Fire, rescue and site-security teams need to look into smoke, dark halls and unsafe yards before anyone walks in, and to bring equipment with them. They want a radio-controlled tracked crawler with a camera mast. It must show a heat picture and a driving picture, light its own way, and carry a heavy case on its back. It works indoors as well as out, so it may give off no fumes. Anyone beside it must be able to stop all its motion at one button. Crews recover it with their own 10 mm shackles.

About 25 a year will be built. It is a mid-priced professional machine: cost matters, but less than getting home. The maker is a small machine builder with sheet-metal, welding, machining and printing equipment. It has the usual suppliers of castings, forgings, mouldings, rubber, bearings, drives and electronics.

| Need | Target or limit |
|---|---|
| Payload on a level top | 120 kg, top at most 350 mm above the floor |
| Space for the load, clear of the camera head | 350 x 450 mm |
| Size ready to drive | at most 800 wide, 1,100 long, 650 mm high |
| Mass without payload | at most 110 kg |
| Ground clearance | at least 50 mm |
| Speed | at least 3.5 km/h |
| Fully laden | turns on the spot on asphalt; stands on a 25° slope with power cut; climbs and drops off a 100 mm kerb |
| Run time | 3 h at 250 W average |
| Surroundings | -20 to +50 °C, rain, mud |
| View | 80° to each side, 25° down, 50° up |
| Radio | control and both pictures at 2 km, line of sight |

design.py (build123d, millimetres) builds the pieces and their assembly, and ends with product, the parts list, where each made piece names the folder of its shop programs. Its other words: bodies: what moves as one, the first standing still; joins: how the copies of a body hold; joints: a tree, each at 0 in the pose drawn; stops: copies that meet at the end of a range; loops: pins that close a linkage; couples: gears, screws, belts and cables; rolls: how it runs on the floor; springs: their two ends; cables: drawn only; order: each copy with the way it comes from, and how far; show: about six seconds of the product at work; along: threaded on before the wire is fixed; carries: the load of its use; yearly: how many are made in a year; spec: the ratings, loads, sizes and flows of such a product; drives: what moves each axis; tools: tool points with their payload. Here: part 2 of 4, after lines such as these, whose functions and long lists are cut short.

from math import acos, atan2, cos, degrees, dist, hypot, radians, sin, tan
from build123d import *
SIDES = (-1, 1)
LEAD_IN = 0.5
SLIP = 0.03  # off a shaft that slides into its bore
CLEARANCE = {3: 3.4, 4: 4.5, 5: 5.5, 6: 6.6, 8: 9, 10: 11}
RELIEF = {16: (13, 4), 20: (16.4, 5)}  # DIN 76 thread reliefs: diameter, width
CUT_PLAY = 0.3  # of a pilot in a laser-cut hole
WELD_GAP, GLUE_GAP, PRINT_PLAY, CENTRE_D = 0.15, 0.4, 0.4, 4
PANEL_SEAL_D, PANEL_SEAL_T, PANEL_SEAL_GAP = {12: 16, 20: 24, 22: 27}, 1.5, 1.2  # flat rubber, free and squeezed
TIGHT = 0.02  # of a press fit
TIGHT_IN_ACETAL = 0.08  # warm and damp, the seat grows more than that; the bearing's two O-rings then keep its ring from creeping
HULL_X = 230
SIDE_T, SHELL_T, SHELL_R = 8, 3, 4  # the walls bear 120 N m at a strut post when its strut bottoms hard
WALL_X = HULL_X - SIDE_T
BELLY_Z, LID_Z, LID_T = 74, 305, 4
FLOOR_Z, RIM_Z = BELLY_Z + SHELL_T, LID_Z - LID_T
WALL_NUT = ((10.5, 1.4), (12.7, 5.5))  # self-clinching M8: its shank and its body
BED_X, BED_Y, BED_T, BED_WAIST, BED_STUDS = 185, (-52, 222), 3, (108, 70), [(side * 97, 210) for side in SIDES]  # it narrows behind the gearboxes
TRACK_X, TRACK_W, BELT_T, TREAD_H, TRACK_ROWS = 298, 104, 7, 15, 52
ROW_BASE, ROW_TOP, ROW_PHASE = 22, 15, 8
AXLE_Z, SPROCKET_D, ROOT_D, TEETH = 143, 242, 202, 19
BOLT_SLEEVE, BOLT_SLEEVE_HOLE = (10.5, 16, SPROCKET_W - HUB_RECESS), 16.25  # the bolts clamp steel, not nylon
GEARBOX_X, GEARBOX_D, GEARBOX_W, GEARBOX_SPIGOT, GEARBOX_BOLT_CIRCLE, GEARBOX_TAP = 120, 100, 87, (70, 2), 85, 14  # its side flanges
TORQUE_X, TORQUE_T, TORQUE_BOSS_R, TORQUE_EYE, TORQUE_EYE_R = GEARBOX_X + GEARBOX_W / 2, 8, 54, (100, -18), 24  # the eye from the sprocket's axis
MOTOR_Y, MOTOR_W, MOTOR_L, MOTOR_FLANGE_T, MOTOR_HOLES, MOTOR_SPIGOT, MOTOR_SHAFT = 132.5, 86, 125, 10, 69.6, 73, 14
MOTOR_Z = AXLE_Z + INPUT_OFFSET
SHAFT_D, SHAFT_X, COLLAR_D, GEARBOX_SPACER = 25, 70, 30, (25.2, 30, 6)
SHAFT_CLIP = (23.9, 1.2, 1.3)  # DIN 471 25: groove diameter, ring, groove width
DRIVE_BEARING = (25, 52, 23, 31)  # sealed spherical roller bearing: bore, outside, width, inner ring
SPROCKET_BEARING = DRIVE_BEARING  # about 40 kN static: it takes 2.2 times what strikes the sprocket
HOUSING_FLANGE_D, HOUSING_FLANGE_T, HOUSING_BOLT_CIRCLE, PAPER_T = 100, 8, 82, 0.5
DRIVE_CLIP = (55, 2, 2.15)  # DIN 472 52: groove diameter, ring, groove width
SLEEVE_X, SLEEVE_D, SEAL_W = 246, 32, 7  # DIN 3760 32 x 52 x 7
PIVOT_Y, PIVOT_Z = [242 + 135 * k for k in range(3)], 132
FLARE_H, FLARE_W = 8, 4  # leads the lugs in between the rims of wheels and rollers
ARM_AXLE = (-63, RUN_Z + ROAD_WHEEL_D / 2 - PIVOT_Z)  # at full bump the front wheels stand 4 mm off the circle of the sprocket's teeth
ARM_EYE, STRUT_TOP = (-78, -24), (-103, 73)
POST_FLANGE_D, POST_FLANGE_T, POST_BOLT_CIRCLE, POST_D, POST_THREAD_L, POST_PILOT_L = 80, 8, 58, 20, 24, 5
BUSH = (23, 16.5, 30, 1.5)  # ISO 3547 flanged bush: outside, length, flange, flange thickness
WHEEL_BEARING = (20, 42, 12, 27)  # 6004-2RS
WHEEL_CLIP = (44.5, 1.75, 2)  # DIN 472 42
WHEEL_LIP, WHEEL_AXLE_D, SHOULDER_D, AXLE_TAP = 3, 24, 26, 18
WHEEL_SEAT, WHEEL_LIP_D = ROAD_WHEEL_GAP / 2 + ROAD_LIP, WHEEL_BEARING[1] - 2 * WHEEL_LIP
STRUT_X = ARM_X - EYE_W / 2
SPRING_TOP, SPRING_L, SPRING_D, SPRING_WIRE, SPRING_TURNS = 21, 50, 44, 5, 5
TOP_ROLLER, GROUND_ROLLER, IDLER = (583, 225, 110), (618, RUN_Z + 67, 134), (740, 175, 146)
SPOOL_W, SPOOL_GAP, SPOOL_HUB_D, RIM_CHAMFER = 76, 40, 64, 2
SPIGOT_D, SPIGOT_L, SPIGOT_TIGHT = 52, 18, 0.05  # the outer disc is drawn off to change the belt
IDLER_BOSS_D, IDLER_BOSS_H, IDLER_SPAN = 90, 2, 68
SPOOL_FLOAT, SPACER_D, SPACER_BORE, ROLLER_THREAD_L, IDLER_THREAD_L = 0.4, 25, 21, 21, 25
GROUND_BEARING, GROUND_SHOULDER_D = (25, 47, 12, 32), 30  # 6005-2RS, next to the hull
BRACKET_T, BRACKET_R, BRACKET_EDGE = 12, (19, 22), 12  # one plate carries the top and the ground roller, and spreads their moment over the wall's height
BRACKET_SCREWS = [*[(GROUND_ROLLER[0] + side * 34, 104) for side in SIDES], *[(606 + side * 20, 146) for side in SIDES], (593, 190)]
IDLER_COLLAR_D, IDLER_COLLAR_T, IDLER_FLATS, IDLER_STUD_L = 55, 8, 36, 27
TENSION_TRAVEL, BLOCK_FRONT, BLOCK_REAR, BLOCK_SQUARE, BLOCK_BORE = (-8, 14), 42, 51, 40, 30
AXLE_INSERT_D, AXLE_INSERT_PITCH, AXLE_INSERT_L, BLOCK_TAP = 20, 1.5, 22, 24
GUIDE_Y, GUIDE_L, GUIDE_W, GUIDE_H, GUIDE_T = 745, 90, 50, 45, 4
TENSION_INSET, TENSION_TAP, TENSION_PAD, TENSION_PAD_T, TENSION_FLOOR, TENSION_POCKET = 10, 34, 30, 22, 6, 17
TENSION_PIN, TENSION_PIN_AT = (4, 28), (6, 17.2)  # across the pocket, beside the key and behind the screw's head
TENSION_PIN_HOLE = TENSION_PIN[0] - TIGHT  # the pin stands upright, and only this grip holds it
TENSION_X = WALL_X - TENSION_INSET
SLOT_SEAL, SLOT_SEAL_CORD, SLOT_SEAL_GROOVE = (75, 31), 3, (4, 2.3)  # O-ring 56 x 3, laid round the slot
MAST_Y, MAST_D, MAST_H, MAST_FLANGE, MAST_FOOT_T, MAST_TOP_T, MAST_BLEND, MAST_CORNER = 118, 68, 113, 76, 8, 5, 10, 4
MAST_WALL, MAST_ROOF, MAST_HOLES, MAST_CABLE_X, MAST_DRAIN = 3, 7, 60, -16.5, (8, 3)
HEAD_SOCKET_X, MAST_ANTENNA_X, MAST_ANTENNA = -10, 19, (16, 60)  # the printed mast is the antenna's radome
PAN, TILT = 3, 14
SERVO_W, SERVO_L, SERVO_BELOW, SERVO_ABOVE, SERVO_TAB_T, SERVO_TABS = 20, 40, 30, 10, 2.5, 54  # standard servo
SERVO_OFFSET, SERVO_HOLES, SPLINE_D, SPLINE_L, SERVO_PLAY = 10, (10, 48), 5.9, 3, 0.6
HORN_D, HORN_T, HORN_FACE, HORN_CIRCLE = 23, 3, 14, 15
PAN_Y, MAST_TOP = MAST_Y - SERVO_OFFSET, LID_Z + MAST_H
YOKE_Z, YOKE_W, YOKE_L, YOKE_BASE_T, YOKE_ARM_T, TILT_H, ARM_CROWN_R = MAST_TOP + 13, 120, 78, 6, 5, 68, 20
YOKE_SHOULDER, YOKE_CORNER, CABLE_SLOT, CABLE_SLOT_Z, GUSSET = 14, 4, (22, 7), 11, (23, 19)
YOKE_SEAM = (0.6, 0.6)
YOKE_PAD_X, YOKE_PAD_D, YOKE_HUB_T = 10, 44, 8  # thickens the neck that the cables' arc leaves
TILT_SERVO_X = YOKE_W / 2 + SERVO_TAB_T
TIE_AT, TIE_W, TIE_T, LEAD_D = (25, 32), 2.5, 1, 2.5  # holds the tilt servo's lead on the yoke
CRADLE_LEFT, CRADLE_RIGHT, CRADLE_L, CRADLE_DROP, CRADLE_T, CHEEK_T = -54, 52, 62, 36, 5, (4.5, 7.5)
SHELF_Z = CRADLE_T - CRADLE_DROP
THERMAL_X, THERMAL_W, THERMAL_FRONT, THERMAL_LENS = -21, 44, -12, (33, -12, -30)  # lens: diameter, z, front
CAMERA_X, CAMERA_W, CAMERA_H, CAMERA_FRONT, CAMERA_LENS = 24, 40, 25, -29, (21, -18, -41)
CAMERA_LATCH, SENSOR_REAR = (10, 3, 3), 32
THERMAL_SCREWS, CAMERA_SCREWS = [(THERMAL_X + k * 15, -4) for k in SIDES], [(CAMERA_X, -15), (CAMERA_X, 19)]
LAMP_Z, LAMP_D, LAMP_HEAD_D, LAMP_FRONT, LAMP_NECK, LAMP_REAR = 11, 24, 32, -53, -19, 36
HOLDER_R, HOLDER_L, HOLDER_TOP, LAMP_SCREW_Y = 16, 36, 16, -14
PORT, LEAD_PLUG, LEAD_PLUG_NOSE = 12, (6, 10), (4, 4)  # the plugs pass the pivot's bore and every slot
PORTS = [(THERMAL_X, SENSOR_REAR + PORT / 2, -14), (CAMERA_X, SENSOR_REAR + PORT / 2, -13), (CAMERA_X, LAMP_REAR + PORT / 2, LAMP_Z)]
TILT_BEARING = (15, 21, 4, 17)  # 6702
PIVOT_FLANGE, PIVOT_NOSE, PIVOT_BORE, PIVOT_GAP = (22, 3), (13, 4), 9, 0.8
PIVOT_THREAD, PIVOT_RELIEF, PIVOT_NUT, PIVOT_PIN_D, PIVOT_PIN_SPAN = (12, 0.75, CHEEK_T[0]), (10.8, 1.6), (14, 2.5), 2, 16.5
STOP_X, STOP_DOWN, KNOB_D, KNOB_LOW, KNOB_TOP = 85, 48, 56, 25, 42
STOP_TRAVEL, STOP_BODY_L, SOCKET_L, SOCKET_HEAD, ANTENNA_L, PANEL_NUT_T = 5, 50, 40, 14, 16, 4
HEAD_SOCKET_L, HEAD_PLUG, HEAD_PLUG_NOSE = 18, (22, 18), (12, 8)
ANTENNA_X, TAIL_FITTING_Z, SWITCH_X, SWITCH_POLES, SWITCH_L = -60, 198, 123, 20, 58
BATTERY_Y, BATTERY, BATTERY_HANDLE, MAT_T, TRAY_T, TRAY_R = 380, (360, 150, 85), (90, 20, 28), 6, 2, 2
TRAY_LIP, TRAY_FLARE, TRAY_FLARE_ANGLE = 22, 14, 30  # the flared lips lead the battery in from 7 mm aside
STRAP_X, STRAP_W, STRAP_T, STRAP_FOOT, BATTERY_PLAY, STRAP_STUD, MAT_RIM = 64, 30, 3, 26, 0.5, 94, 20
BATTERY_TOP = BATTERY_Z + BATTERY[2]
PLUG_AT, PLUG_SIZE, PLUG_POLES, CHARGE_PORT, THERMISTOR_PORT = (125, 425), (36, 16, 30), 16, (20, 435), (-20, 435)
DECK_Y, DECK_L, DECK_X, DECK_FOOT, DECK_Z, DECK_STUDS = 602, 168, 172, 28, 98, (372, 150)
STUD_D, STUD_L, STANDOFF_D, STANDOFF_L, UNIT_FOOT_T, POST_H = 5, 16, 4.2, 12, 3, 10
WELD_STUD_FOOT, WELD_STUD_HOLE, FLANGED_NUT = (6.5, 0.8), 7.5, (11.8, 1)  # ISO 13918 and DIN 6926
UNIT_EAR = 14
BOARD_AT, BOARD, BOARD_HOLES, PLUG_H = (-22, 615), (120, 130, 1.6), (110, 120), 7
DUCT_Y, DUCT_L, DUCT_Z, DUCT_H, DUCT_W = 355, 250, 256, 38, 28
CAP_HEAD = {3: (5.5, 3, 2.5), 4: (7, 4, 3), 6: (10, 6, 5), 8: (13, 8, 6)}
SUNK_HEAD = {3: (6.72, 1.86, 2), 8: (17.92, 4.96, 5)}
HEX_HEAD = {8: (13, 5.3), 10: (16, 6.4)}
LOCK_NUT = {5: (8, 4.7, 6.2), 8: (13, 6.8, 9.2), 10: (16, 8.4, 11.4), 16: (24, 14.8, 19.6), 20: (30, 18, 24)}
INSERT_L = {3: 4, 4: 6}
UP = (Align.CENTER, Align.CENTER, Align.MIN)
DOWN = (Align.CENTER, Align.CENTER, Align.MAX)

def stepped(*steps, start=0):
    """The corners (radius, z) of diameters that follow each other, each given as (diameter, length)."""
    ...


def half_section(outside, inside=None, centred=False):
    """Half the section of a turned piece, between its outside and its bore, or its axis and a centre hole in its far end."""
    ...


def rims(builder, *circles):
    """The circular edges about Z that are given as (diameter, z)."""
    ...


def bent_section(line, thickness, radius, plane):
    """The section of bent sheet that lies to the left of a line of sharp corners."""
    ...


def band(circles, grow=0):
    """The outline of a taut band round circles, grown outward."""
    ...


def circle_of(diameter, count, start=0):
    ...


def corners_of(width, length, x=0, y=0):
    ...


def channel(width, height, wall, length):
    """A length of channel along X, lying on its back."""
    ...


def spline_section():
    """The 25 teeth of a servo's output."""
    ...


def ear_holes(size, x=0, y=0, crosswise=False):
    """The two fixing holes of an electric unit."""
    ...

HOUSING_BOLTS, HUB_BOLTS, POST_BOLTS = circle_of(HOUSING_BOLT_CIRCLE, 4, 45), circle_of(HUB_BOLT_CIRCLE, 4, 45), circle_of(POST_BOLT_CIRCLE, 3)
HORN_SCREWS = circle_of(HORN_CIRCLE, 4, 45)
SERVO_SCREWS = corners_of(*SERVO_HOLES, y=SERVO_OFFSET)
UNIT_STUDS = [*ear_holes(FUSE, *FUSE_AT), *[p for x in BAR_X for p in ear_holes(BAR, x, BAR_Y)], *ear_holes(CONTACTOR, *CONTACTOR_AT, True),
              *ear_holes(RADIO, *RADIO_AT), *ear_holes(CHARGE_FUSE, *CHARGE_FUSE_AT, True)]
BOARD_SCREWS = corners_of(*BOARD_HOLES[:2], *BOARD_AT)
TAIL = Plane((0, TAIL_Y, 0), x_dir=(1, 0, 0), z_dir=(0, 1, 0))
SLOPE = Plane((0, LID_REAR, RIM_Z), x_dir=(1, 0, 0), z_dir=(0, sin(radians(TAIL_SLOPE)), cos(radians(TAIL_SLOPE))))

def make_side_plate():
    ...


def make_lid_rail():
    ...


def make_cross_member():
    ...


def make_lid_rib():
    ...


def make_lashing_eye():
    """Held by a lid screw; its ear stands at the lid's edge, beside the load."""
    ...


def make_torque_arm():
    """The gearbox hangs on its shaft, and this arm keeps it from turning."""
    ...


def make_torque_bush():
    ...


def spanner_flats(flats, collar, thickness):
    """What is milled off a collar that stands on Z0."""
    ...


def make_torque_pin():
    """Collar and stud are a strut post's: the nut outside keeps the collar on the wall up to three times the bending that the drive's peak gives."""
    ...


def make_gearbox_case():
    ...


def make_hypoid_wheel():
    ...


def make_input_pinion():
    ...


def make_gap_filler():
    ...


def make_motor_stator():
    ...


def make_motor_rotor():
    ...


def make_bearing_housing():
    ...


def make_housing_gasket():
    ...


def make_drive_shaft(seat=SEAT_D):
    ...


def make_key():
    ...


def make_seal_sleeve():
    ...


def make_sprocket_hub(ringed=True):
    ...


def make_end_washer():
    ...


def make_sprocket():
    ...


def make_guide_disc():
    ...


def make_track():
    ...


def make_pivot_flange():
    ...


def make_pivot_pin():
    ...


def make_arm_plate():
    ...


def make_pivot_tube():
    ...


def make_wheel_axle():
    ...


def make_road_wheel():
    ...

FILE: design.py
def make_strut_spring():
    with BuildPart() as spring:
        with BuildLine():
            coil = Helix(SPRING_L / SPRING_TURNS, SPRING_L, (SPRING_D - SPRING_WIRE) / 2)
        with BuildSketch(Plane(coil @ 0, z_dir=coil % 0)):
            Circle(SPRING_WIRE / 2)
        sweep(is_frenet=True)
        Box(2 * SPRING_D, 2 * SPRING_D, SPRING_L, align=UP, mode=Mode.INTERSECT)
    return spring.part


# Rear rollers

def spool_half(diameter, span, neck, bore, boss=0, bearing=WHEEL_BEARING):
    """One of two discs that straddle the lugs, with its bearing's seat at the end of span; neck and bore lead to the other disc."""
    radius, face, seat, shoulder = diameter / 2, SPOOL_W / 2 + boss, bearing[1] - TIGHT_IN_ACETAL, span / 2 - bearing[2] - SPOOL_FLOAT
    outside = [*neck, (radius - FLARE_H, SPOOL_GAP / 2), (radius, SPOOL_GAP / 2 + FLARE_W), (radius, SPOOL_W / 2)]
    if boss:
        outside += [(IDLER_BOSS_D / 2 + boss, SPOOL_W / 2), (IDLER_BOSS_D / 2, face)]
    with BuildPart() as half:
        revolve(half_section(outside, [*bore, (bore[-1][0], shoulder), *stepped((seat, face - shoulder), start=shoulder)]), Axis.Z)
        chamfer(rims(half, (diameter, SPOOL_W / 2)), RIM_CHAMFER)
        chamfer(rims(half, (seat, face), *[(2 * r, z) for r, z in (neck[0], bore[0])]), LEAD_IN)
    return half.part


def spool(diameter, span, boss=0, bearing=WHEEL_BEARING):
    """The inner disc, with the hub and its socket."""
    socket = stepped((SPIGOT_D, SPIGOT_L), start=-SPOOL_GAP / 2)
    return spool_half(diameter, span, stepped((SPOOL_HUB_D, SPOOL_GAP), start=-SPOOL_GAP / 2), [*socket, (bearing[1] / 2 - WHEEL_LIP, socket[-1][1])], boss, bearing)


def spool_disc(diameter, span, boss=0):
    """The outer disc, with its spigot; the axle's nut keeps it on, through its bearing."""
    spigot = stepped((SPIGOT_D + SPIGOT_TIGHT, SPIGOT_L - LEAD_IN), start=SPOOL_GAP / 2 - SPIGOT_L + LEAD_IN)
    return spool_half(diameter, span, spigot, [(WHEEL_LIP_D / 2, spigot[0][1])], boss)


def make_top_roller():
    return spool(TOP_ROLLER[2], SPOOL_W)


def make_top_roller_disc():
    return spool_disc(TOP_ROLLER[2], SPOOL_W)


def make_ground_roller():
    return spool(GROUND_ROLLER[2], SPOOL_W, bearing=GROUND_BEARING)


def make_ground_roller_disc():
    return spool_disc(GROUND_ROLLER[2], SPOOL_W)


def make_idler():
    return spool(IDLER[2], IDLER_SPAN, IDLER_BOSS_H)


def make_idler_disc():
    return spool_disc(IDLER[2], IDLER_SPAN, IDLER_BOSS_H)


def make_roller_spacer():
    return make_ring(SPACER_BORE, SPACER_D, SPOOL_W - 2 * WHEEL_BEARING[2])


def make_idler_spacer():
    return make_ring(SPACER_BORE, SPACER_D, IDLER_SPAN - 2 * WHEEL_BEARING[2])


def make_roller_bracket():
    top, ground = TOP_ROLLER[:2], GROUND_ROLLER[:2]
    outline = band([(*ground, BRACKET_R[1]), (*BRACKET_SCREWS[1], BRACKET_EDGE), (*top, BRACKET_R[0]), (*BRACKET_SCREWS[0], BRACKET_EDGE)])
    with BuildPart() as bracket:
        extrude(outline, BRACKET_T, dir=(0, 0, 1))
        for place, spigot in ((top, WHEEL_BEARING[0]), (ground, GROUND_BEARING[0])):
            with Locations(place):
                Hole(spigot / 2 + CUT_PLAY)
        with Locations(*BRACKET_SCREWS):
            Hole(8 / 2)
    return bracket.part


ROLLER_SHOULDER = TRACK_X - SPOOL_W / 2 - HULL_X
ROLLER_END = ROLLER_SHOULDER + SPOOL_W + ROLLER_THREAD_L


def make_roller_axle():
    journal, relief = WHEEL_BEARING[0] - SLIP, RELIEF[16]
    with BuildPart() as axle:
        revolve(half_section(stepped((WHEEL_BEARING[0], BRACKET_T - 1), (SHOULDER_D, ROLLER_SHOULDER - BRACKET_T), (journal, SPOOL_W - 1), relief, (16, ROLLER_THREAD_L + 1 - relief[1]), start=1), centred=True), Axis.Z)
        chamfer(rims(axle, (WHEEL_BEARING[0], 1), (journal, ROLLER_SHOULDER + SPOOL_W - 1)), LEAD_IN)
        chamfer(rims(axle, (16, ROLLER_END)), 1.5)
    return axle.part


def make_ground_axle():
    """Stepped down for its outer bearing, which the nut clamps on the step."""
    inner, outer, relief, step = GROUND_BEARING[0] - SLIP, WHEEL_BEARING[0] - SLIP, RELIEF[16], SPOOL_W - WHEEL_BEARING[2]
    with BuildPart() as axle:
        revolve(half_section(stepped((GROUND_BEARING[0], BRACKET_T - 1), (GROUND_SHOULDER_D, ROLLER_SHOULDER - BRACKET_T), (inner, step), (outer, WHEEL_BEARING[2] - 1),
                                     relief, (16, ROLLER_THREAD_L + 1 - relief[1]), start=1), centred=True), Axis.Z)
        chamfer(rims(axle, (GROUND_BEARING[0], 1), (inner, ROLLER_SHOULDER + step), (outer, ROLLER_SHOULDER + SPOOL_W - 1)), LEAD_IN)
        chamfer(rims(axle, (16, ROLLER_END)), 1.5)
    return axle.part


IDLER_SHOULDER = TRACK_X - IDLER_SPAN / 2 - HULL_X
IDLER_END = IDLER_SHOULDER + IDLER_SPAN + IDLER_THREAD_L
IDLER_SHANK = SIDE_T - 0.5


def make_idler_axle():
    journal, inner, outer = WHEEL_BEARING[0] - SLIP, RELIEF[16], RELIEF[20]
    waste = spanner_flats(IDLER_FLATS, IDLER_COLLAR_D, IDLER_COLLAR_T)
    with BuildPart() as axle:
        revolve(half_section(stepped((16, IDLER_STUD_L - inner[1]), inner, (journal, IDLER_SHANK), (IDLER_COLLAR_D, IDLER_COLLAR_T), (SHOULDER_D, IDLER_SHOULDER - IDLER_COLLAR_T),
                                     (journal, IDLER_SPAN - 2), outer, (20, IDLER_THREAD_L + 2 - outer[1]), start=-IDLER_SHANK - IDLER_STUD_L), centred=True), Axis.Z)
        chamfer(rims(axle, (16, -IDLER_SHANK - IDLER_STUD_L), (20, IDLER_END)), 1.5)
        chamfer(rims(axle, (journal, -IDLER_SHANK), (journal, IDLER_SHOULDER + IDLER_SPAN - 2)), LEAD_IN)
        add(waste, mode=Mode.SUBTRACT)
    return axle.part


def make_tension_block():
    """The idler axle's blind nut, which slides on the inside of the wall and shuts the slot."""
    width, depth = SLOT_SEAL_GROOVE
    with BuildPart() as block:
        with Locations((-BLOCK_FRONT, 0)):
            Box(BLOCK_FRONT + BLOCK_REAR, BLOCK_SQUARE, BLOCK_SQUARE, align=(Align.MIN, Align.CENTER, Align.MAX))
        CounterBoreHole((AXLE_INSERT_D - AXLE_INSERT_PITCH) / 2, AXLE_INSERT_D / 2, BLOCK_TAP, BLOCK_BORE)
        with Locations(Plane.YZ.offset(BLOCK_REAR)), Locations((0, -TENSION_INSET)):
            Hole(8 / 2, TENSION_TAP)
        with BuildSketch():
            SlotOverall(*[size + width for size in SLOT_SEAL])
            SlotOverall(*[size - width for size in SLOT_SEAL], mode=Mode.SUBTRACT)
        extrude(amount=-depth, mode=Mode.SUBTRACT)
    return block.part


def make_tension_guide():
    """Keeps the block at the wall and square to it while the idler's axle is slack or out."""
    return channel(GUIDE_W, GUIDE_H, GUIDE_T, GUIDE_L)


def make_slot_seal():
    with BuildPart() as seal:
        with BuildSketch(Plane.XY.offset(SLOT_SEAL_CORD / 2 - SLOT_SEAL_GROOVE[1]), mode=Mode.PRIVATE) as loop:
            SlotOverall(*SLOT_SEAL)
        path = loop.sketch.wire()
        with BuildSketch(Plane(path @ 0, z_dir=path % 0)):
            Circle(SLOT_SEAL_CORD / 2)
        sweep(path=path)
    return seal.part


def make_tension_pad():
    """Takes the screw's pull; its pin keeps the head in, so that the screw pushes the idler forward too."""
    with BuildPart() as pad:
        Box(TENSION_PAD, TENSION_PAD, TENSION_PAD_T, align=UP)
        with Locations((0, 0, TENSION_PAD_T)):
            CounterBoreHole(CLEARANCE[8] / 2, TENSION_POCKET / 2, TENSION_PAD_T - TENSION_FLOOR)
        with Locations((TENSION_PIN_AT[0], 0, TENSION_PIN_AT[1])):
            Cylinder(TENSION_PIN_HOLE / 2, TENSION_PAD, rotation=(90, 0, 0), mode=Mode.SUBTRACT)
    return pad.part


# Mast and head

def make_mast():
    radius, top = MAST_D / 2, MAST_H - MAST_TOP_T
    with BuildPart() as mast:
        with BuildSketch(Plane.XZ) as column:
            Polygon(*stepped((2 * MAST_FLANGE, MAST_FOOT_T), (MAST_D, top - MAST_FOOT_T), (2 * MAST_FLANGE, MAST_TOP_T)),
                    (0, MAST_H), (0, MAST_H - MAST_ROOF), (radius - MAST_WALL, MAST_H - MAST_ROOF), (radius - MAST_WALL, 0), align=None)
            fillet([v for v in column.vertices() if abs(v.X - radius) < 0.01], MAST_BLEND)
        revolve(axis=Axis.Z)
        with BuildSketch():
            RectangleRounded(MAST_FLANGE, MAST_FLANGE, MAST_CORNER)
        extrude(amount=MAST_H, mode=Mode.INTERSECT)
        with BuildSketch(Plane.XY.offset(MAST_H)):
            Rectangle(SERVO_W + SERVO_PLAY, SERVO_L + SERVO_PLAY)
            with Locations((MAST_CABLE_X, -SERVO_OFFSET)):
                SlotOverall(18, 8, rotation=90)
        extrude(amount=-MAST_ROOF, mode=Mode.SUBTRACT)
        with Locations(*[(x, y, MAST_H) for x, y in corners_of(*SERVO_HOLES)]):
            Hole((3 + 1) / 2, INSERT_L[3] + 1)
        with Locations(*corners_of(MAST_HOLES, MAST_HOLES)):
            Cylinder((4 + 1) / 2, INSERT_L[4] + 0.6, align=UP, mode=Mode.SUBTRACT)
        # Rain that comes in with the cables runs out at the back
        Box(MAST_DRAIN[0], MAST_FLANGE, MAST_DRAIN[1], align=(Align.CENTER, Align.MIN, Align.MIN), mode=Mode.SUBTRACT)
    return mast.part


def make_servo_case():
    with BuildPart() as case:
        with BuildSketch(Plane.XY.offset(-SERVO_BELOW)), Locations((0, SERVO_OFFSET)):
            RectangleRounded(SERVO_W, SERVO_L, 1.5)
        extrude(amount=SERVO_BELOW + SERVO_ABOVE)
        with BuildSketch():
            with Locations((0, SERVO_OFFSET)):
                RectangleRounded(SERVO_W - 1, SERVO_TABS, 2)
            with Locations(*SERVO_SCREWS):
                Circle(CLEARANCE[3] / 2, mode=Mode.SUBTRACT)
        extrude(amount=SERVO_TAB_T)
        # Cooling fins
        with BuildSketch(*[Plane.XY.offset(-6 - 3.2 * k) for k in range(6)]), Locations((0, SERVO_OFFSET)):
            Rectangle(SERVO_W + 2, SERVO_L + 2)
            RectangleRounded(SERVO_W - 2, SERVO_L - 2, 1, mode=Mode.SUBTRACT)
        extrude(amount=-1.6, mode=Mode.SUBTRACT)
        # The seams of its two covers, and the screws in the lower one
        with BuildSketch(Plane.XY.offset(4 - SERVO_BELOW), Plane.XY.offset(-3)), Locations((0, SERVO_OFFSET)):
            Rectangle(SERVO_W + 2, SERVO_L + 2)
            RectangleRounded(SERVO_W - 0.8, SERVO_L - 0.8, 1.2, mode=Mode.SUBTRACT)
        extrude(amount=0.4, mode=Mode.SUBTRACT)
        with Locations(*[(x, y, -SERVO_BELOW) for x, y in corners_of(SERVO_W - 4, SERVO_L - 4, y=SERVO_OFFSET)]):
            Cylinder(2.6, 2, align=UP, mode=Mode.SUBTRACT)
            Cylinder(1.6, 2, align=UP)
        revolve(half_section(stepped((12.1, 3.2), (8.1, 4.9), start=SERVO_ABOVE - 8.1)), Axis.Z, mode=Mode.SUBTRACT)
    return case.part


def make_servo_output():
    teeth = spline_section()
    with BuildPart() as output:
        revolve(half_section(stepped((12, 3), (8, 5), start=SERVO_ABOVE - 8)), Axis.Z)
        with BuildSketch(Plane.XY.offset(SERVO_ABOVE)):
            add(teeth)
        extrude(amount=SPLINE_L)
        with Locations((0, 0, SERVO_ABOVE + SPLINE_L)):
            Hole(3 / 2, 6)
    return output.part


def make_servo_horn():
    teeth = spline_section()
    with BuildPart() as horn:
        revolve(half_section(stepped((8, 0.7), (HORN_D, HORN_T), start=HORN_FACE - HORN_T - 0.7)), Axis.Z)
        with BuildSketch(Plane.XY.offset(SERVO_ABOVE)):
            add(teeth)
        extrude(amount=SPLINE_L, mode=Mode.SUBTRACT)
        Hole(CLEARANCE[3] / 2, HORN_FACE)
        with Locations(Plane.YX.offset(HORN_T - HORN_FACE)), Locations(*HORN_SCREWS):
            CounterSinkHole(CLEARANCE[3] / 2, SUNK_HEAD[3][0] / 2, HORN_T, 90)
    return horn.part


def crowned(half, low, shoulder, centre):
    """A cheek that rises from a base of that half length to a round crown."""
    return band([(0, centre, ARM_CROWN_R), (1 - half, shoulder, 1), (1 - half, low + 1, 1), (half - 1, low + 1, 1), (half - 1, shoulder, 1)])


def make_yoke():
    outer, inner, top = YOKE_W / 2, YOKE_W / 2 - YOKE_ARM_T, TILT_H + SERVO_W / 2
    shelf, recess = TILT_H - (SERVO_W + SERVO_PLAY) / 2, MAST_TOP + HORN_FACE - YOKE_Z
    left_arm = crowned(YOKE_L / 2, 0, YOKE_SHOULDER, TILT_H)
    with BuildPart() as yoke:
        with BuildSketch(Plane.XZ) as front:
            Rectangle(YOKE_W, top + ARM_CROWN_R, align=(Align.CENTER, Align.MIN))
            fillet(front.vertices().group_by(Axis.Y)[0], YOKE_CORNER)
            with Locations((0, YOKE_BASE_T)):
                Rectangle(2 * inner, 2 * top, align=(Align.CENTER, Align.MIN), mode=Mode.SUBTRACT)
        extrude(amount=YOKE_L / 2, both=True)
        # The left arm tapers to a crown, and passes the cable.
        with BuildSketch(Plane.YZ.offset(-outer)):
            with Locations((0, YOKE_SHOULDER)):
                Rectangle(YOKE_L, 2 * top, align=(Align.CENTER, Align.MIN))
            add(left_arm, mode=Mode.SUBTRACT)
            with Locations((0, CABLE_SLOT_Z)):
                SlotOverall(*CABLE_SLOT)
        extrude(amount=YOKE_ARM_T, dir=(1, 0, 0), mode=Mode.SUBTRACT)
        with Locations(Plane((-outer, 0, TILT_H), z_dir=(-1, 0, 0))):
            CounterBoreHole(TILT_BEARING[1] / 2 - 1, (TILT_BEARING[1] + GLUE_GAP) / 2, TILT_BEARING[2], YOKE_ARM_T)
        with Locations((-outer, 0, CABLE_SLOT_Z)):
            Box(*YOKE_SEAM, TILT_H - CABLE_SLOT_Z, align=UP, mode=Mode.SUBTRACT)
        # The right arm is notched for the tilt servo, which lies on a gusset.
        with BuildSketch(Plane.YZ.offset(inner)):
            Polygon((-YOKE_L / 2, top), (ARM_CROWN_R, top), (YOKE_L / 2, YOKE_SHOULDER), (YOKE_L / 2, 2 * top), (-YOKE_L / 2, 2 * top), align=None)
            with Locations((-SERVO_OFFSET, TILT_H)):
                Rectangle(SERVO_L + SERVO_PLAY, SERVO_W + SERVO_PLAY)
            with Locations(*[(-y, TILT_H + x) for x, y in SERVO_SCREWS]):
                Circle((3 + 1) / 2)
        extrude(amount=YOKE_ARM_T, dir=(1, 0, 0), mode=Mode.SUBTRACT)
        with BuildSketch(Plane.XZ.offset(SERVO_OFFSET)):
            Polygon((outer, shelf), (outer, shelf - GUSSET[1]), (outer + GUSSET[0], shelf - 1.5), (outer + GUSSET[0], shelf), align=None)
        extrude(amount=SERVO_L / 2, both=True)
        with Locations((YOKE_PAD_X, 0)):
            Cylinder(YOKE_PAD_D / 2, YOKE_HUB_T, align=UP)
        # The cables stand still in an arc while the yoke pans
        with BuildSketch():
            SlotArc(Edge.make_circle(-MAST_CABLE_X, start_angle=75, end_angle=285), 7)
            with Locations(TIE_AT):
                Rectangle(TIE_W + 2 * PRINT_PLAY, TIE_T + 2 * PRINT_PLAY)
        extrude(amount=YOKE_HUB_T, dir=(0, 0, 1), mode=Mode.SUBTRACT)
        Cylinder((HORN_D + PRINT_PLAY) / 2, recess, align=UP, mode=Mode.SUBTRACT)
        with Locations(*HORN_SCREWS):
            Cylinder((3 + 1) / 2, recess + INSERT_L[3] + 1, align=UP, mode=Mode.SUBTRACT)
        with Locations((0, 0, YOKE_HUB_T)):
            CounterBoreHole(CLEARANCE[3] / 2, (CAP_HEAD[3][0] + PRINT_PLAY) / 2, YOKE_HUB_T - YOKE_BASE_T)
    return yoke.part


def make_cable_tie():
    span, height = YOKE_L / 2 - TIE_AT[1] - TIE_T / 2, YOKE_BASE_T + LEAD_D
    with BuildPart() as tie:
        with BuildSketch(Plane.YZ), Locations(((span + TIE_T) / 2, height / 2)):
            RectangleRounded(span + 2 * TIE_T, height + 2 * TIE_T, TIE_T)
            Rectangle(span, height, mode=Mode.SUBTRACT)
        extrude(amount=TIE_W / 2, both=True)
        with Locations((0, span + TIE_T / 2, YOKE_BASE_T / 2)):
            Box(4.5, 3.5, 4.5, align=(Align.CENTER, Align.MIN, Align.CENTER))
    return tie.part


CHEEK_X = CRADLE_RIGHT - CHEEK_T[1]


def make_cradle():
    half, recess = CRADLE_L / 2, CRADLE_RIGHT - TILT_SERVO_X + HORN_FACE
    left_cheek = crowned(half, -CRADLE_DROP, SHELF_Z, 0)
    with BuildPart() as cradle:
        with BuildSketch(Plane.YZ.offset(CRADLE_LEFT)):
            add(left_cheek)
            Circle((PIVOT_THREAD[0] + PRINT_PLAY) / 2, mode=Mode.SUBTRACT)
        extrude(amount=CHEEK_T[0], dir=(1, 0, 0))
        # The pivot's nut is sunk, so that the leads can turn aft between cheek and camera
        with BuildSketch(Plane.YZ.offset(CRADLE_LEFT + CHEEK_T[0])):
            RegularPolygon((PIVOT_NUT[0] + PRINT_PLAY) / 2, 6, major_radius=False, rotation=90)
        extrude(amount=-PIVOT_NUT[1], mode=Mode.SUBTRACT)
        with BuildSketch(Plane.YZ.offset(CHEEK_X)):
            Polygon((-half, -CRADLE_DROP), (half, -CRADLE_DROP), (half, SHELF_Z), (HOLDER_L / 2, HOLDER_TOP), (-HOLDER_L / 2, HOLDER_TOP), (-half, SHELF_Z), align=None)
        extrude(amount=CHEEK_T[1])
        with Locations((CRADLE_LEFT, 0, -CRADLE_DROP)):
            Box(CRADLE_RIGHT - CRADLE_LEFT, CRADLE_L, CRADLE_T, align=(Align.MIN, Align.CENTER, Align.MIN))
        fillet(cradle.edges().filter_by(Axis.Y).group_by(Axis.Z)[0], YOKE_CORNER)
        # The lamp's holder is a closed ring, with a tunnel for the tilt screw and its driver.
        with BuildSketch(Plane.XZ):
            with Locations((CAMERA_X - HOLDER_R, LAMP_Z - HOLDER_R)):
                Rectangle(CHEEK_X - CAMERA_X + HOLDER_R, HOLDER_TOP - LAMP_Z + HOLDER_R, align=(Align.MIN, Align.MIN))
            with Locations((CAMERA_X, LAMP_Z)):
                Circle(HOLDER_R - LEAD_IN)
                Circle((LAMP_D + PRINT_PLAY) / 2, mode=Mode.SUBTRACT)
        extrude(amount=HOLDER_L / 2, both=True)
        with BuildSketch(Plane.YZ):
            Circle((SUNK_HEAD[3][0] + PRINT_PLAY) / 2)
        extrude(amount=CHEEK_X, mode=Mode.SUBTRACT)
        with Locations(Plane.YZ.offset(CRADLE_RIGHT)):
            Hole((HORN_D + PRINT_PLAY) / 2, recess)
            with Locations(*HORN_SCREWS):
                Hole((3 + 1) / 2, recess + INSERT_L[3])
            with Locations((LAMP_SCREW_Y, LAMP_Z)):
                CounterBoreHole(CLEARANCE[3] / 2, (3 + 1) / 2, INSERT_L[3] + 1, CRADLE_RIGHT - CAMERA_X)
        with Locations(Plane.ZY.offset(-CHEEK_X)):
            CounterSinkHole(CLEARANCE[3] / 2, SUNK_HEAD[3][0] / 2, CHEEK_T[1], 90)
        with Locations(Plane.YX.offset(CRADLE_DROP)):
            with Locations(*[(y, x) for x, y in THERMAL_SCREWS]):
                CounterSinkHole(CLEARANCE[3] / 2, SUNK_HEAD[3][0] / 2, CRADLE_T, 90)
            with Locations(*[(y, x) for x, y in CAMERA_SCREWS]):
                Hole(CLEARANCE[4] / 2, CRADLE_T)
    return cradle.part


PIVOT_JOURNAL = YOKE_W / 2 + CRADLE_LEFT
PIVOT_FACE = PIVOT_JOURNAL + PIVOT_GAP + PIVOT_FLANGE[1]
PIVOT_PINS = circle_of(PIVOT_PIN_SPAN, 2)


def make_tilt_pivot():
    thread, _, length = PIVOT_THREAD
    end = PIVOT_FACE + PIVOT_NOSE[1]
    with BuildPart() as pivot:
        outside = stepped((thread, length - PIVOT_RELIEF[1]), PIVOT_RELIEF, (TILT_BEARING[0] - SLIP, PIVOT_JOURNAL), (TILT_BEARING[3], PIVOT_GAP), PIVOT_FLANGE, PIVOT_NOSE, start=-length)
        revolve(half_section(outside, stepped((PIVOT_BORE, length + end), start=-length)), Axis.Z)
        chamfer(rims(pivot, (thread, -length), (PIVOT_NOSE[0], end), (PIVOT_BORE, end), (PIVOT_BORE, -length)), LEAD_IN)
        chamfer(rims(pivot, (PIVOT_FLANGE[0], PIVOT_FACE)), 1)
        # For a pin spanner
        with Locations(*[(x, y, PIVOT_FACE) for x, y in PIVOT_PINS]):
            Hole(PIVOT_PIN_D / 2, PIVOT_PIN_D)
    return pivot.part


def port():
    """The socket on the back of a camera or of the lamp; its plug comes from the left."""
    with BuildPart() as socket:
        Box(PORT, PORT, PORT)
        with Locations(Plane.ZY.offset(PORT / 2)):
            Hole(LEAD_PLUG_NOSE[0] / 2, LEAD_PLUG_NOSE[1])
    return socket.part


def make_plug(body, nose):
    """A round plug whose nose goes down into its socket."""
    with BuildPart() as plug:
        revolve(half_section(stepped((nose[0] + 2 * TIGHT, nose[1]), body, start=-nose[1])), Axis.Z)
        chamfer(rims(plug, body), LEAD_IN)
    return plug.part

def make_servo_plug():
    with BuildPart() as pair:
        Cylinder(LEAD_PLUG[0] / 2, 2 * LEAD_PLUG[1], align=UP)
        chamfer(pair.edges().filter_by(GeomType.CIRCLE), LEAD_IN)
    return pair.part


def forward(x, y, z):
    """A plane on the cradle that looks ahead."""
    return Plane((x, y, z), x_dir=(1, 0, 0), z_dir=(0, -1, 0))


def make_thermal_camera():
    (diameter, z, front), socket = THERMAL_LENS, port()
    with BuildPart() as camera:
        with BuildSketch(forward(THERMAL_X, SENSOR_REAR, SHELF_Z)) as body:
            Rectangle(THERMAL_W, THERMAL_W, align=(Align.CENTER, Align.MIN))
            chamfer(body.vertices().group_by(Axis.Y)[-1], 9)
        extrude(amount=SENSOR_REAR - THERMAL_FRONT)
        chamfer(camera.faces().sort_by(Axis.Y)[0].edges(), 2)
        with Locations(forward(THERMAL_X, front, z)):
            Cylinder(diameter / 2, THERMAL_FRONT - front, align=DOWN)
            CounterBoreHole(diameter / 2 - 5.5, diameter / 2 - 2, 1.5, 2.5)
            Cone(7, 10, 5, align=DOWN, mode=Mode.SUBTRACT)
        # The groove behind the lens's front ring
        with BuildSketch(forward(THERMAL_X, front + 5, z)):
            Circle(diameter / 2 + 1)
            Circle(diameter / 2 - 0.6, mode=Mode.SUBTRACT)
        extrude(amount=1, mode=Mode.SUBTRACT)
        with Locations(PORTS[0]):
            add(socket)
        with Locations(*[(x, y, SHELF_Z) for x, y in THERMAL_SCREWS]):
            Cylinder(3 / 2, 6, align=UP, mode=Mode.SUBTRACT)
    return camera.part


def make_driving_camera():
    length, middle, socket = SENSOR_REAR - CAMERA_FRONT, (CAMERA_X, (SENSOR_REAR + CAMERA_FRONT) / 2), port()
    with BuildPart() as camera:
        with BuildSketch(forward(CAMERA_X, SENSOR_REAR, SHELF_Z + CAMERA_H / 2)):
            RectangleRounded(CAMERA_W - 2, CAMERA_H, 3)
        extrude(amount=length)
        fillet(camera.faces().sort_by(Axis.Y)[0].edges(), 2)
        # The wider lower shell, its seam, and the latch between two slits
        with BuildSketch(Plane.XY.offset(SHELF_Z)), Locations(middle):
            RectangleRounded(CAMERA_W, length, 3)
        extrude(amount=CAMERA_H / 2)
        with BuildSketch(Plane.XY.offset(SHELF_Z + CAMERA_H / 2)), Locations(middle):
            Rectangle(CAMERA_W + 2, length + 2)
            RectangleRounded(CAMERA_W - 3, length - 1, 2, mode=Mode.SUBTRACT)
        extrude(amount=0.6, mode=Mode.SUBTRACT)
        with Locations((CAMERA_X, CAMERA_FRONT, SHELF_Z)):
            Box(CAMERA_LATCH[0] + 2, 2, CAMERA_LATCH[2] + 1, align=UP, mode=Mode.SUBTRACT)
            Box(*CAMERA_LATCH, align=UP)
        with Locations(PORTS[1]):
            add(socket)
        with Locations(forward(CAMERA_X, CAMERA_FRONT, CAMERA_LENS[1])):
            Hole(6, 5)
        with Locations(*[(x, y, SHELF_Z) for x, y in CAMERA_SCREWS]):
            Cylinder(4 / 2, 7, align=UP, mode=Mode.SUBTRACT)
    return camera.part


def make_camera_lens():
    diameter, _, front = CAMERA_LENS
    reach = CAMERA_FRONT - front
    with BuildPart() as lens:
        revolve(half_section([*stepped((12, 5), (16, reach - 5), (diameter, 5), start=-5), (7, reach), (5.5, reach - 2)]), Axis.Z)
        Box(diameter + 5, 8, 3, align=UP)
        with Locations((0, 0, reach)), PolarLocations(diameter / 2, 8, 22.5):
            Box(1.4, 2, 5, align=DOWN, mode=Mode.SUBTRACT)
    return lens.part


LAMP_HEAD_L = LAMP_NECK - LAMP_FRONT


def make_lamp():
    socket = port()
    with BuildPart() as lamp:
        outside = [*stepped((LAMP_D, LAMP_REAR - LAMP_NECK), start=LAMP_NECK - LAMP_REAR),
                   *stepped((LAMP_HEAD_D - 2, LAMP_HEAD_L - 14), (LAMP_HEAD_D - 4, 1), (LAMP_HEAD_D, 4), (LAMP_HEAD_D - 1, 1), (LAMP_HEAD_D, 4), start=4)]
        revolve(half_section(outside), Axis.Z)
        chamfer(rims(lamp, (LAMP_HEAD_D, LAMP_HEAD_L), (LAMP_D, LAMP_NECK - LAMP_REAR)), 1)
        with Locations((0, 0, LAMP_HEAD_L)):
            CounterBoreHole(9.2, 13, 4, 14)
        with Locations((0, 0, LAMP_HEAD_L - 14)):
            Cylinder(10, 9, align=UP, mode=Mode.SUBTRACT)
        with Locations((0, 0, 7)), PolarLocations(LAMP_HEAD_D / 2 - 1, 8):
            Box(1.6, 3, 14, align=UP, mode=Mode.SUBTRACT)
        with Locations((0, 0, LAMP_NECK - PORTS[2][1])):
            add(socket)
    return lamp.part


def make_lamp_reflector():
    with BuildPart() as reflector:
        revolve(half_section([*stepped((20, 9), start=LAMP_HEAD_L - 14), (9, LAMP_HEAD_L - 5), (3, LAMP_HEAD_L - 12)]), Axis.Z)
        with Locations((0, 0, LAMP_HEAD_L - 12)):
            Sphere(1.8)  # the LED's dome
    return reflector.part


# Electrics

def make_battery():
    span, width, height = BATTERY_HANDLE
    with BuildPart() as battery:
        with BuildSketch():
            RectangleRounded(*BATTERY[:2], 8)
        extrude(amount=BATTERY[2])
        chamfer(battery.faces().sort_by(Axis.Z)[-1].edges(), 3)
        with Locations((PLUG_AT[0], PLUG_AT[1] - BATTERY_Y, BATTERY[2])):
            Box(*PLUG_SIZE[:2], 15, align=DOWN, mode=Mode.SUBTRACT)
        with Locations(*[(x, y - BATTERY_Y, BATTERY[2]) for x, y in (CHARGE_PORT, THERMISTOR_PORT)]):
            Cylinder(8, POST_H, align=UP)
        with BuildSketch(Plane.XZ), Locations((0, BATTERY[2])):
            RectangleRounded(span, 2 * height, 10)
            RectangleRounded(span - 8, 2 * height - 8, 6, mode=Mode.SUBTRACT)
        extrude(amount=width / 2, both=True)
    return battery.part


def make_battery_plug():
    with BuildPart() as plug:
        Box(PLUG_SIZE[0], PLUG_SIZE[1] + 2 * TIGHT, 15, align=DOWN)
        with BuildSketch():
            RectangleRounded(PLUG_SIZE[0] + 2, PLUG_SIZE[1] + 2, 3)
        extrude(amount=PLUG_SIZE[2])
    return plug.part


BATTERY_TRAY_X, BATTERY_TRAY_L = BATTERY[0] / 2 + BATTERY_PLAY + TRAY_T, 2 * (BATTERY[1] / 2 + BATTERY_PLAY + TRAY_T + STRAP_FOOT)
TRAY_SIDE = [(BATTERY_TRAY_X, 0), (BATTERY_TRAY_X, TRAY_LIP), (BATTERY_TRAY_X + TRAY_FLARE * sin(radians(TRAY_FLARE_ANGLE)), TRAY_LIP + TRAY_FLARE * cos(radians(TRAY_FLARE_ANGLE)))]
MAT_OPENING = (BATTERY[0] - 2 * MAT_RIM, BATTERY[1] - 2 * MAT_RIM, 8)
BATTERY_TRAY_LINE = [*[(-x, z) for x, z in TRAY_SIDE[::-1]], *TRAY_SIDE]


def make_battery_tray():
    with BuildPart() as tray:
        extrude(bent_section(BATTERY_TRAY_LINE, TRAY_T, TRAY_R, Plane.XZ), BATTERY_TRAY_L / 2, both=True)
        with Locations(*corners_of(2 * STRAP_X, 2 * STRAP_STUD)):
            Hole(WELD_STUD_HOLE / 2)
        # Open inside the mat, so that the pack gives its heat to the shaded belly
        with BuildSketch():
            RectangleRounded(*MAT_OPENING)
        extrude(amount=TRAY_T, mode=Mode.SUBTRACT)
    return tray.part


def make_battery_mat():
    with BuildPart() as mat:
        with BuildSketch():
            RectangleRounded(BATTERY[0] - 6, BATTERY[1] - 2, 8)
            RectangleRounded(*MAT_OPENING, mode=Mode.SUBTRACT)
        extrude(amount=MAT_T)
    return mat.part


def hat(half, foot, height):
    """The underside of a hat section."""
    return [(-half - foot, 0), (-half, 0), (-half, height), (half, height), (half, 0), (half + foot, 0)]


STRAP_LINE = hat(BATTERY[1] / 2 + BATTERY_PLAY, STRAP_FOOT + TRAY_T, BATTERY_TOP - FLOOR_Z - TRAY_T)
DECK_LINE = hat(DECK_X, DECK_FOOT, DECK_Z - TRAY_T - FLOOR_Z)


def make_battery_strap():
    with BuildPart() as strap:
        extrude(bent_section(STRAP_LINE, STRAP_T, STRAP_T, Plane.XZ), STRAP_W / 2, both=True)
        with Locations(*[(side * STRAP_STUD, 0) for side in SIDES]):
            Hole(WELD_STUD_HOLE / 2)
    return strap.part


DECK_HOLES = [(x, y - DECK_Y, d) for places, d in ((corners_of(*DECK_STUDS, y=DECK_Y), WELD_STUD_HOLE), (UNIT_STUDS, STUD_D), (BOARD_SCREWS, STANDOFF_D)) for x, y in places]


def make_electronics_tray():
    with BuildPart() as tray:
        extrude(bent_section(DECK_LINE, TRAY_T, TRAY_R, Plane.XZ), DECK_L / 2, both=True)
        for x, y, diameter in DECK_HOLES:
            with Locations((x, y)):
                Hole(diameter / 2)
    return tray.part


def make_control_board():
    with BuildPart() as board:
        with BuildSketch():
            RectangleRounded(*BOARD[:2], 3)
            with Locations(*corners_of(*BOARD_HOLES)):
                Circle(3.2 / 2, mode=Mode.SUBTRACT)
        extrude(amount=BOARD[2])
    return board.part


def make_unit(size, terminals):
    """An electric unit with two fixing ears and its terminals on top."""
    width, length, height = size
    with BuildPart() as unit:
        with BuildSketch():
            RectangleRounded(width, length, 3)
            with Locations(*ear_holes(size)):
                Circle(CLEARANCE[5] / 2, mode=Mode.SUBTRACT)
        extrude(amount=UNIT_FOOT_T)
        Box(width, length - 2 * UNIT_EAR - 2, height, align=UP)
        with Locations(*[(x, y, height) for x, y in terminals]):
            Cylinder(5, POST_H, align=UP)
    return unit.part


def make_duct():
    with BuildPart() as duct:
        Box(DUCT_H, DUCT_L, DUCT_W, align=UP)
        with Locations((0, 0, 1.5)):
            Box(DUCT_H - 3, DUCT_L, DUCT_W, align=UP, mode=Mode.SUBTRACT)
        with Locations((0, 0, 8)), GridLocations(0, 25, 1, DUCT_L // 25 - 1):
            Box(DUCT_H, 8, DUCT_W, align=UP, mode=Mode.SUBTRACT)
    return duct.part


def make_fitting(head, thread, length, crown):
    """A fitting that goes through a panel from outside: head (diameter, height over the panel) on its seal, threaded neck, and body."""
    with BuildPart() as fitting:
        revolve(half_section(stepped((thread - 2, length - 12), (thread, 12 + PANEL_SEAL_GAP), (head[0], head[1] - PANEL_SEAL_GAP), start=-length)), Axis.Z)
        fillet(rims(fitting, head), crown)
    return fitting.part


def make_head_socket():
    """Its wired side is potted and stands in the mast; its plug goes in from under the lid."""
    body = make_fitting((26, SOCKET_HEAD), 20, HEAD_SOCKET_L, 1)
    with BuildPart() as socket:
        add(body)
        with Locations((0, 0, -HEAD_SOCKET_L)):
            Cylinder(HEAD_PLUG_NOSE[0] / 2, HEAD_PLUG_NOSE[1], align=UP, mode=Mode.SUBTRACT)
    return socket.part


def make_stop_switch():
    with BuildPart() as switch:
        revolve(half_section(stepped((20, STOP_BODY_L - 12), (22, 12 + PANEL_SEAL_GAP), (30, KNOB_LOW - 2 * STOP_TRAVEL - PANEL_SEAL_GAP), start=-STOP_BODY_L)), Axis.Z)
        revolve(half_section(stepped((18.1, 4 + STOP_TRAVEL), (14.1, 10), start=KNOB_LOW - 3 * STOP_TRAVEL - 14)), Axis.Z, mode=Mode.SUBTRACT)
    return switch.part


def make_stop_knob():
    neck = KNOB_LOW - STOP_TRAVEL
    with BuildPart() as knob:
        with BuildSketch(Plane.XZ) as section:
            with BuildLine():
                side = Polyline((0, neck - STOP_TRAVEL - 14), *stepped((18, 4), (14, 10 + STOP_TRAVEL), (30, STOP_TRAVEL + 5), start=neck - STOP_TRAVEL - 14),
                                (KNOB_D / 2 - 3, KNOB_LOW + 5), (KNOB_D / 2 - 3, KNOB_LOW), (KNOB_D / 2, KNOB_LOW), (KNOB_D / 2, KNOB_TOP - 4))
                TangentArc((0, KNOB_TOP), side @ 1, tangent=(1, 0))
                Line((0, KNOB_TOP), side @ 0)
            make_face()
            fillet(section.vertices().sort_by_distance((KNOB_D / 2, KNOB_TOP - 4))[0], 4)
        revolve(axis=Axis.Z)
    return knob.part


def make_main_switch():
    with BuildPart() as switch:
        revolve(half_section(stepped((46, SWITCH_L - POST_H - SHELL_T - PANEL_SEAL_GAP), (22, 18 + PANEL_SEAL_GAP), start=POST_H - SWITCH_L)), Axis.Z)
        with Locations(*[(side * SWITCH_POLES / 2, 0, -SWITCH_L) for side in SIDES]):
            Cylinder(5, POST_H, align=UP)
        revolve(half_section(stepped((14.1, 4.2), (10.1, 14.9), start=-4.1)), Axis.Z, mode=Mode.SUBTRACT)
    return switch.part


def make_switch_key():
    with BuildPart() as key:
        revolve(half_section(stepped((14, 4), (10, 16), start=-4)), Axis.Z)
        with BuildSketch(Plane.XY.offset(15.2)):
            SlotOverall(20, 10)
        extrude(amount=4.8)
    return key.part


# Standard parts

def make_ring(bore, outside, width):
    with BuildPart() as ring:
        revolve(half_section(stepped((outside, width)), stepped((bore, width))), Axis.Z)
    return ring.part


def make_inner_ring(bearing):
    bore, _, width, land = bearing
    with BuildPart() as ring:
        revolve(half_section(stepped((land, width)), stepped((bore, width))), Axis.Z)
        chamfer(rims(ring, (bore, 0), (bore, width)), 0.3)
    return ring.part


def make_outer_ring(bearing):
    _, outside, width, land = bearing
    with BuildPart() as ring:
        revolve(half_section(stepped((outside, width)), stepped((land + 0.1, width))), Axis.Z)
        chamfer(rims(ring, (outside, 0), (outside, width)), 0.3)
    return ring.part


def make_circlip(clip):
    outside, thickness, _ = clip
    with BuildPart() as ring:
        with BuildSketch():
            Circle(outside / 2)
            Circle(outside / 2 - 4, mode=Mode.SUBTRACT)
            with PolarLocations(outside / 2 - 4, 2, -16, 64):
                Circle(3)
                Circle(1.25, mode=Mode.SUBTRACT)
            Rectangle(outside, 6, align=(Align.MIN, Align.CENTER), mode=Mode.SUBTRACT)
        extrude(amount=thickness)
    return ring.part


def make_shaft_circlip():
    bore, thickness, _ = SHAFT_CLIP
    with BuildPart() as ring:
        with BuildSketch():
            Circle(bore / 2 + 3)
            with PolarLocations(bore / 2 + 2.6, 2, -14, 56):
                Circle(2.4)
                Circle(1, mode=Mode.SUBTRACT)
            Circle(bore / 2, mode=Mode.SUBTRACT)
            Rectangle(bore, 2, align=(Align.MIN, Align.CENTER), mode=Mode.SUBTRACT)
        extrude(amount=thickness)
    return ring.part


def make_bush():
    outside, length, flange, thickness = BUSH
    with BuildPart() as bush:
        revolve(half_section(stepped((outside + 2 * TIGHT, length - thickness), (flange, thickness), start=thickness - length), stepped((POST_D + SLIP, length), start=thickness - length)), Axis.Z)
    return bush.part


def hexagon(flats, height):
    """A hexagon whose corners are turned off at both faces."""
    bevel = flats * 0.062
    with BuildPart() as blank:
        with BuildSketch():
            RegularPolygon(flats / 2, 6, major_radius=False)
        extrude(amount=height)
        revolve(half_section([(flats / 2 - 0.1, 0), (flats * 0.58, bevel), (flats * 0.58, height - bevel), (flats / 2 - 0.1, height)]), Axis.Z, mode=Mode.INTERSECT)
    return blank.part


def screw(outline, top, key):
    """A screw of that outline, with a hexagon socket."""
    with BuildPart() as fastener:
        revolve(half_section(outline), Axis.Z)
        with BuildSketch(Plane.XY.offset(top)):
            RegularPolygon(key / 2, 6, major_radius=False)
        extrude(amount=-0.6 * key, mode=Mode.SUBTRACT)
    return fastener.part


def shank(d, length, top=0):
    return [(d / 2 - 0.4, -length), (d / 2, 0.4 - length), (d / 2, top)]


def make_cap_screw(d, length):
    head, height, key = CAP_HEAD[d]
    return screw([*shank(d, length), (head / 2, 0), (head / 2, 0.9 * height), (head / 2 - 0.1 * height, height)], height, key)


def make_sunk_screw(d, length):
    head, height, key = SUNK_HEAD[d]
    return screw([*shank(d, length, -height), (head / 2, 0)], 0, key)


def make_button_screw(length):
    return screw([*shank(8, length), (7, 0), (7, 0.7), (6.3, 1.8), (4.8, 3.4), (3.1, 4.4)], 4.4, 5)


def make_set_screw(d, length):
    return screw(shank(d, length), 0, d / 2)


def make_hex_bolt(d, length):
    head = hexagon(*HEX_HEAD[d])
    with BuildPart() as bolt:
        add(head)
        revolve(half_section(shank(d, length)), Axis.Z)
    return bolt.part


def make_thumb_screw():
    with BuildPart() as thumb:
        revolve(half_section([*shank(4, 10), *stepped((8, 3))]), Axis.Z)
        with BuildSketch(Plane.XY.offset(3)):
            SlotOverall(11, 3.5, rotation=90)
        extrude(amount=5)
    return thumb.part


def make_lock_nut(d):
    flats, height, overall = LOCK_NUT[d]
    blank = hexagon(flats, height)
    with BuildPart() as nut:
        add(blank)
        with Locations((0, 0, height)):
            Cone(flats * 0.47, flats * 0.4, overall - height, align=UP)
        Hole(d / 2)
    return nut.part


def make_flanged_nut():
    nut = make_lock_nut(STUD_D)
    with BuildPart() as flanged:
        revolve(half_section(stepped(FLANGED_NUT), stepped((STUD_D, FLANGED_NUT[1]))), Axis.Z)
        with Locations((0, 0, FLANGED_NUT[1])):
            add(nut)
    return flanged.part


def make_clinch_nut():
    shank, body = WALL_NUT
    with BuildPart() as nut:
        revolve(half_section(stepped(shank, body, start=-shank[1])), Axis.Z)
        Hole(8 / 2)
    return nut.part


def make_thin_nut(d, flats, height):
    blank = hexagon(flats, height)
    with BuildPart() as nut:
        add(blank)
        Hole(d / 2)
    return nut.part


def make_insert(d):
    with BuildPart() as insert:
        Cylinder((d + 1) / 2, INSERT_L[d], align=DOWN)
        Hole(d / 2)
    return insert.part


def make_stud(d, length):
    with BuildPart() as stud:
        Cylinder(d / 2, length, align=UP)
        chamfer(rims(stud, (d, length)), 0.6)
    return stud.part


def make_dowel(d, length):
    with BuildPart() as dowel:
        Cylinder(d / 2, length, align=UP)
        chamfer(rims(dowel, (d, 0), (d, length)), d / 10)
    return dowel.part


def make_weld_stud():
    with BuildPart() as stud:
        revolve(half_section(stepped(WELD_STUD_FOOT, (STUD_D, STUD_L - WELD_STUD_FOOT[1]))), Axis.Z)
        chamfer(rims(stud, (STUD_D, STUD_L)), 0.6)
    return stud.part


# Places

def across(side, x, y, z, way=1):
    """At x from the centre line: Z points outward (way 1) or inward (way -1), X up."""
    return Plane((side * x, y, z), x_dir=(0, 0, 1), z_dir=(side * way, 0, 0)).location


def on_side(side, x, thickness, y=0, z=0):
    """A plate drawn in side view, whose inner face is x from the centre line."""
    return Pos(x if side > 0 else -x - thickness, y, z) * Plane.YZ.location


def on_wheel(side, x):
    """On the sprocket's axis, with X toward a tooth."""
    return across(side, x, 0, AXLE_Z) * Rot(0, 0, side * (90 - ROW_PHASE - 9 * 180 / TEETH))


def on_motor(side):
    return Plane((side * GEARBOX_X, MOTOR_Y, MOTOR_Z), x_dir=(0, 0, 1), z_dir=(0, -1, 0)).location


def on_arm(y, point):
    return y + point[0], PIVOT_Z + point[1]


def on_strut(side, y):
    return Plane((side * STRUT_X, *on_arm(y, STRUT_TOP)), x_dir=(1, 0, 0), z_dir=STRUT_WAY).location


def on_block(side):
    return Plane((side * WALL_X, *IDLER[:2]), x_dir=(0, 1, 0), z_dir=(side, 0, 0)).location


def on_tail(x, out=0, z=TAIL_FITTING_Z):
    return TAIL.location * Pos(x, -z, out)


def on_pad(side, out=0):
    """Behind a tension screw, with X toward the centre line."""
    return on_tail(side * TENSION_X, out, IDLER[1]) * Rot(0, 0, 90 + 90 * side)


def on_slope(x, out=0):
    return SLOPE.location * Pos(x, STOP_DOWN, out)


FLIP = Rot(180, 0, 0)
STRUT_WAY = Vector(0, STRUT_TOP[0] - ARM_EYE[0], STRUT_TOP[1] - ARM_EYE[1]).normalized()
STATIONS = [(side, y) for side in SIDES for y in PIVOT_Y]
ROAD_WHEELS = [across(side, TRACK_X, *on_arm(y, ARM_AXLE), way) for side, y in STATIONS for way in (-1, 1)]
ROLLERS = [(side, y, z, span) for (y, z, _), span in ((TOP_ROLLER, SPOOL_W), (GROUND_ROLLER, SPOOL_W), (IDLER, IDLER_SPAN)) for side in SIDES]
GROUND_SEATS = [(n, -1) for n, (_, y, _, _) in enumerate(ROLLERS) if y == GROUND_ROLLER[0]]
ROLLER_SEATS = [(n, way) for n in range(len(ROLLERS)) for way in (-1, 1) if (n, way) not in GROUND_SEATS]


def in_roller(n, way):
    """A bearing's place in a spool's inner (way -1) or outer (way 1) half."""
    side, y, z, span = ROLLERS[n]
    return across(side, TRACK_X, y, z, way) * Pos(0, 0, span / 2 - WHEEL_BEARING[2])


WHEEL_BEARINGS = [*[place * Pos(0, 0, WHEEL_SEAT) for place in ROAD_WHEELS], *[in_roller(*seat) for seat in ROLLER_SEATS]]
TORQUE_AT = (TORQUE_EYE[0], AXLE_Z + TORQUE_EYE[1])
WALL_BOLTS = [*[(side, HULL_X + PAPER_T + HOUSING_FLANGE_T, y, AXLE_Z + z) for side in SIDES for y, z in HOUSING_BOLTS],
              *[(side, HULL_X + POST_FLANGE_T, y + dy, PIVOT_Z + dz) for side, y in STATIONS for dz, dy in POST_BOLTS]]
STUD_FEET = [*[TRAY_T + STRAP_T] * 4, *[TRAY_T] * 4, *[BED_T] * 2]
PAN_SERVO = Pos(0, PAN_Y, MAST_TOP)
YOKE = Pos(0, PAN_Y, YOKE_Z) * Rot(0, 0, PAN)
CRADLE = YOKE * Pos(0, 0, TILT_H) * Rot(-TILT, 0, 0)
TILT_SERVO = YOKE * across(1, TILT_SERVO_X, 0, TILT_H, -1) * Rot(0, 0, 180)
HORNS = [PAN_SERVO * Rot(0, 0, PAN), CRADLE * across(1, TILT_SERVO_X, 0, 0, -1)]
CHEEK = CRADLE * across(1, CHEEK_X, 0, 0, -1)
UNDER_CRADLE = [CRADLE * Pos(x, y, -CRADLE_DROP) * FLIP for x, y in THERMAL_SCREWS + CAMERA_SCREWS]
LAMP = CRADLE * forward(CAMERA_X, LAMP_NECK, LAMP_Z).location
HORN_FIXINGS = [place * Pos(x, y, HORN_FACE) * FLIP for place in HORNS for x, y in HORN_SCREWS]
HEAD_SOCKET, MAST_ANTENNA_AT = Pos(HEAD_SOCKET_X, MAST_Y, LID_Z), Pos(MAST_ANTENNA_X, MAST_Y, LID_Z)

if __name__ == "__main__":
    side_plate, lid_rail, cross_member, lid_rib, tension_pad = make_side_plate(), make_lid_rail(), make_cross_member(), make_lid_rib(), make_tension_pad()
    lashing_eye = make_lashing_eye()
    torque_arm, torque_bush, torque_pin, bolt_sleeve = make_torque_arm(), make_torque_bush(), make_torque_pin(), make_ring(*BOLT_SLEEVE)
    gearbox_spacer, shaft_clip, sprocket_inner, sprocket_outer = make_ring(*GEARBOX_SPACER), make_shaft_circlip(), make_inner_ring(SPROCKET_BEARING), make_outer_ring(SPROCKET_BEARING)
    gearbox_case, hypoid_wheel, pinion, filler, stator, rotor = make_gearbox_case(), make_hypoid_wheel(), make_input_pinion(), make_gap_filler(), make_motor_stator(), make_motor_rotor()
    housing, housing_gasket, shaft, key, sleeve = make_bearing_housing(), make_housing_gasket(), make_drive_shaft(), make_key(), make_seal_sleeve()
    hub, end_washer, sprocket, guide_disc, track = make_sprocket_hub(), make_end_washer(), make_sprocket(), make_guide_disc(), make_track()
    drive_inner, drive_outer, drive_clip, seal = make_inner_ring(DRIVE_BEARING), make_outer_ring(DRIVE_BEARING), make_circlip(DRIVE_CLIP), make_ring(SLEEVE_D, DRIVE_BEARING[1], SEAL_W)
    pivot_flange, pivot_pin, arm_plate, pivot_tube, wheel_axle, bush = make_pivot_flange(), make_pivot_pin(), make_arm_plate(), make_pivot_tube(), make_wheel_axle(), make_bush()
    road_wheel, wheel_inner, wheel_outer, wheel_clip = make_road_wheel(), make_inner_ring(WHEEL_BEARING), make_outer_ring(WHEEL_BEARING), make_circlip(WHEEL_CLIP)
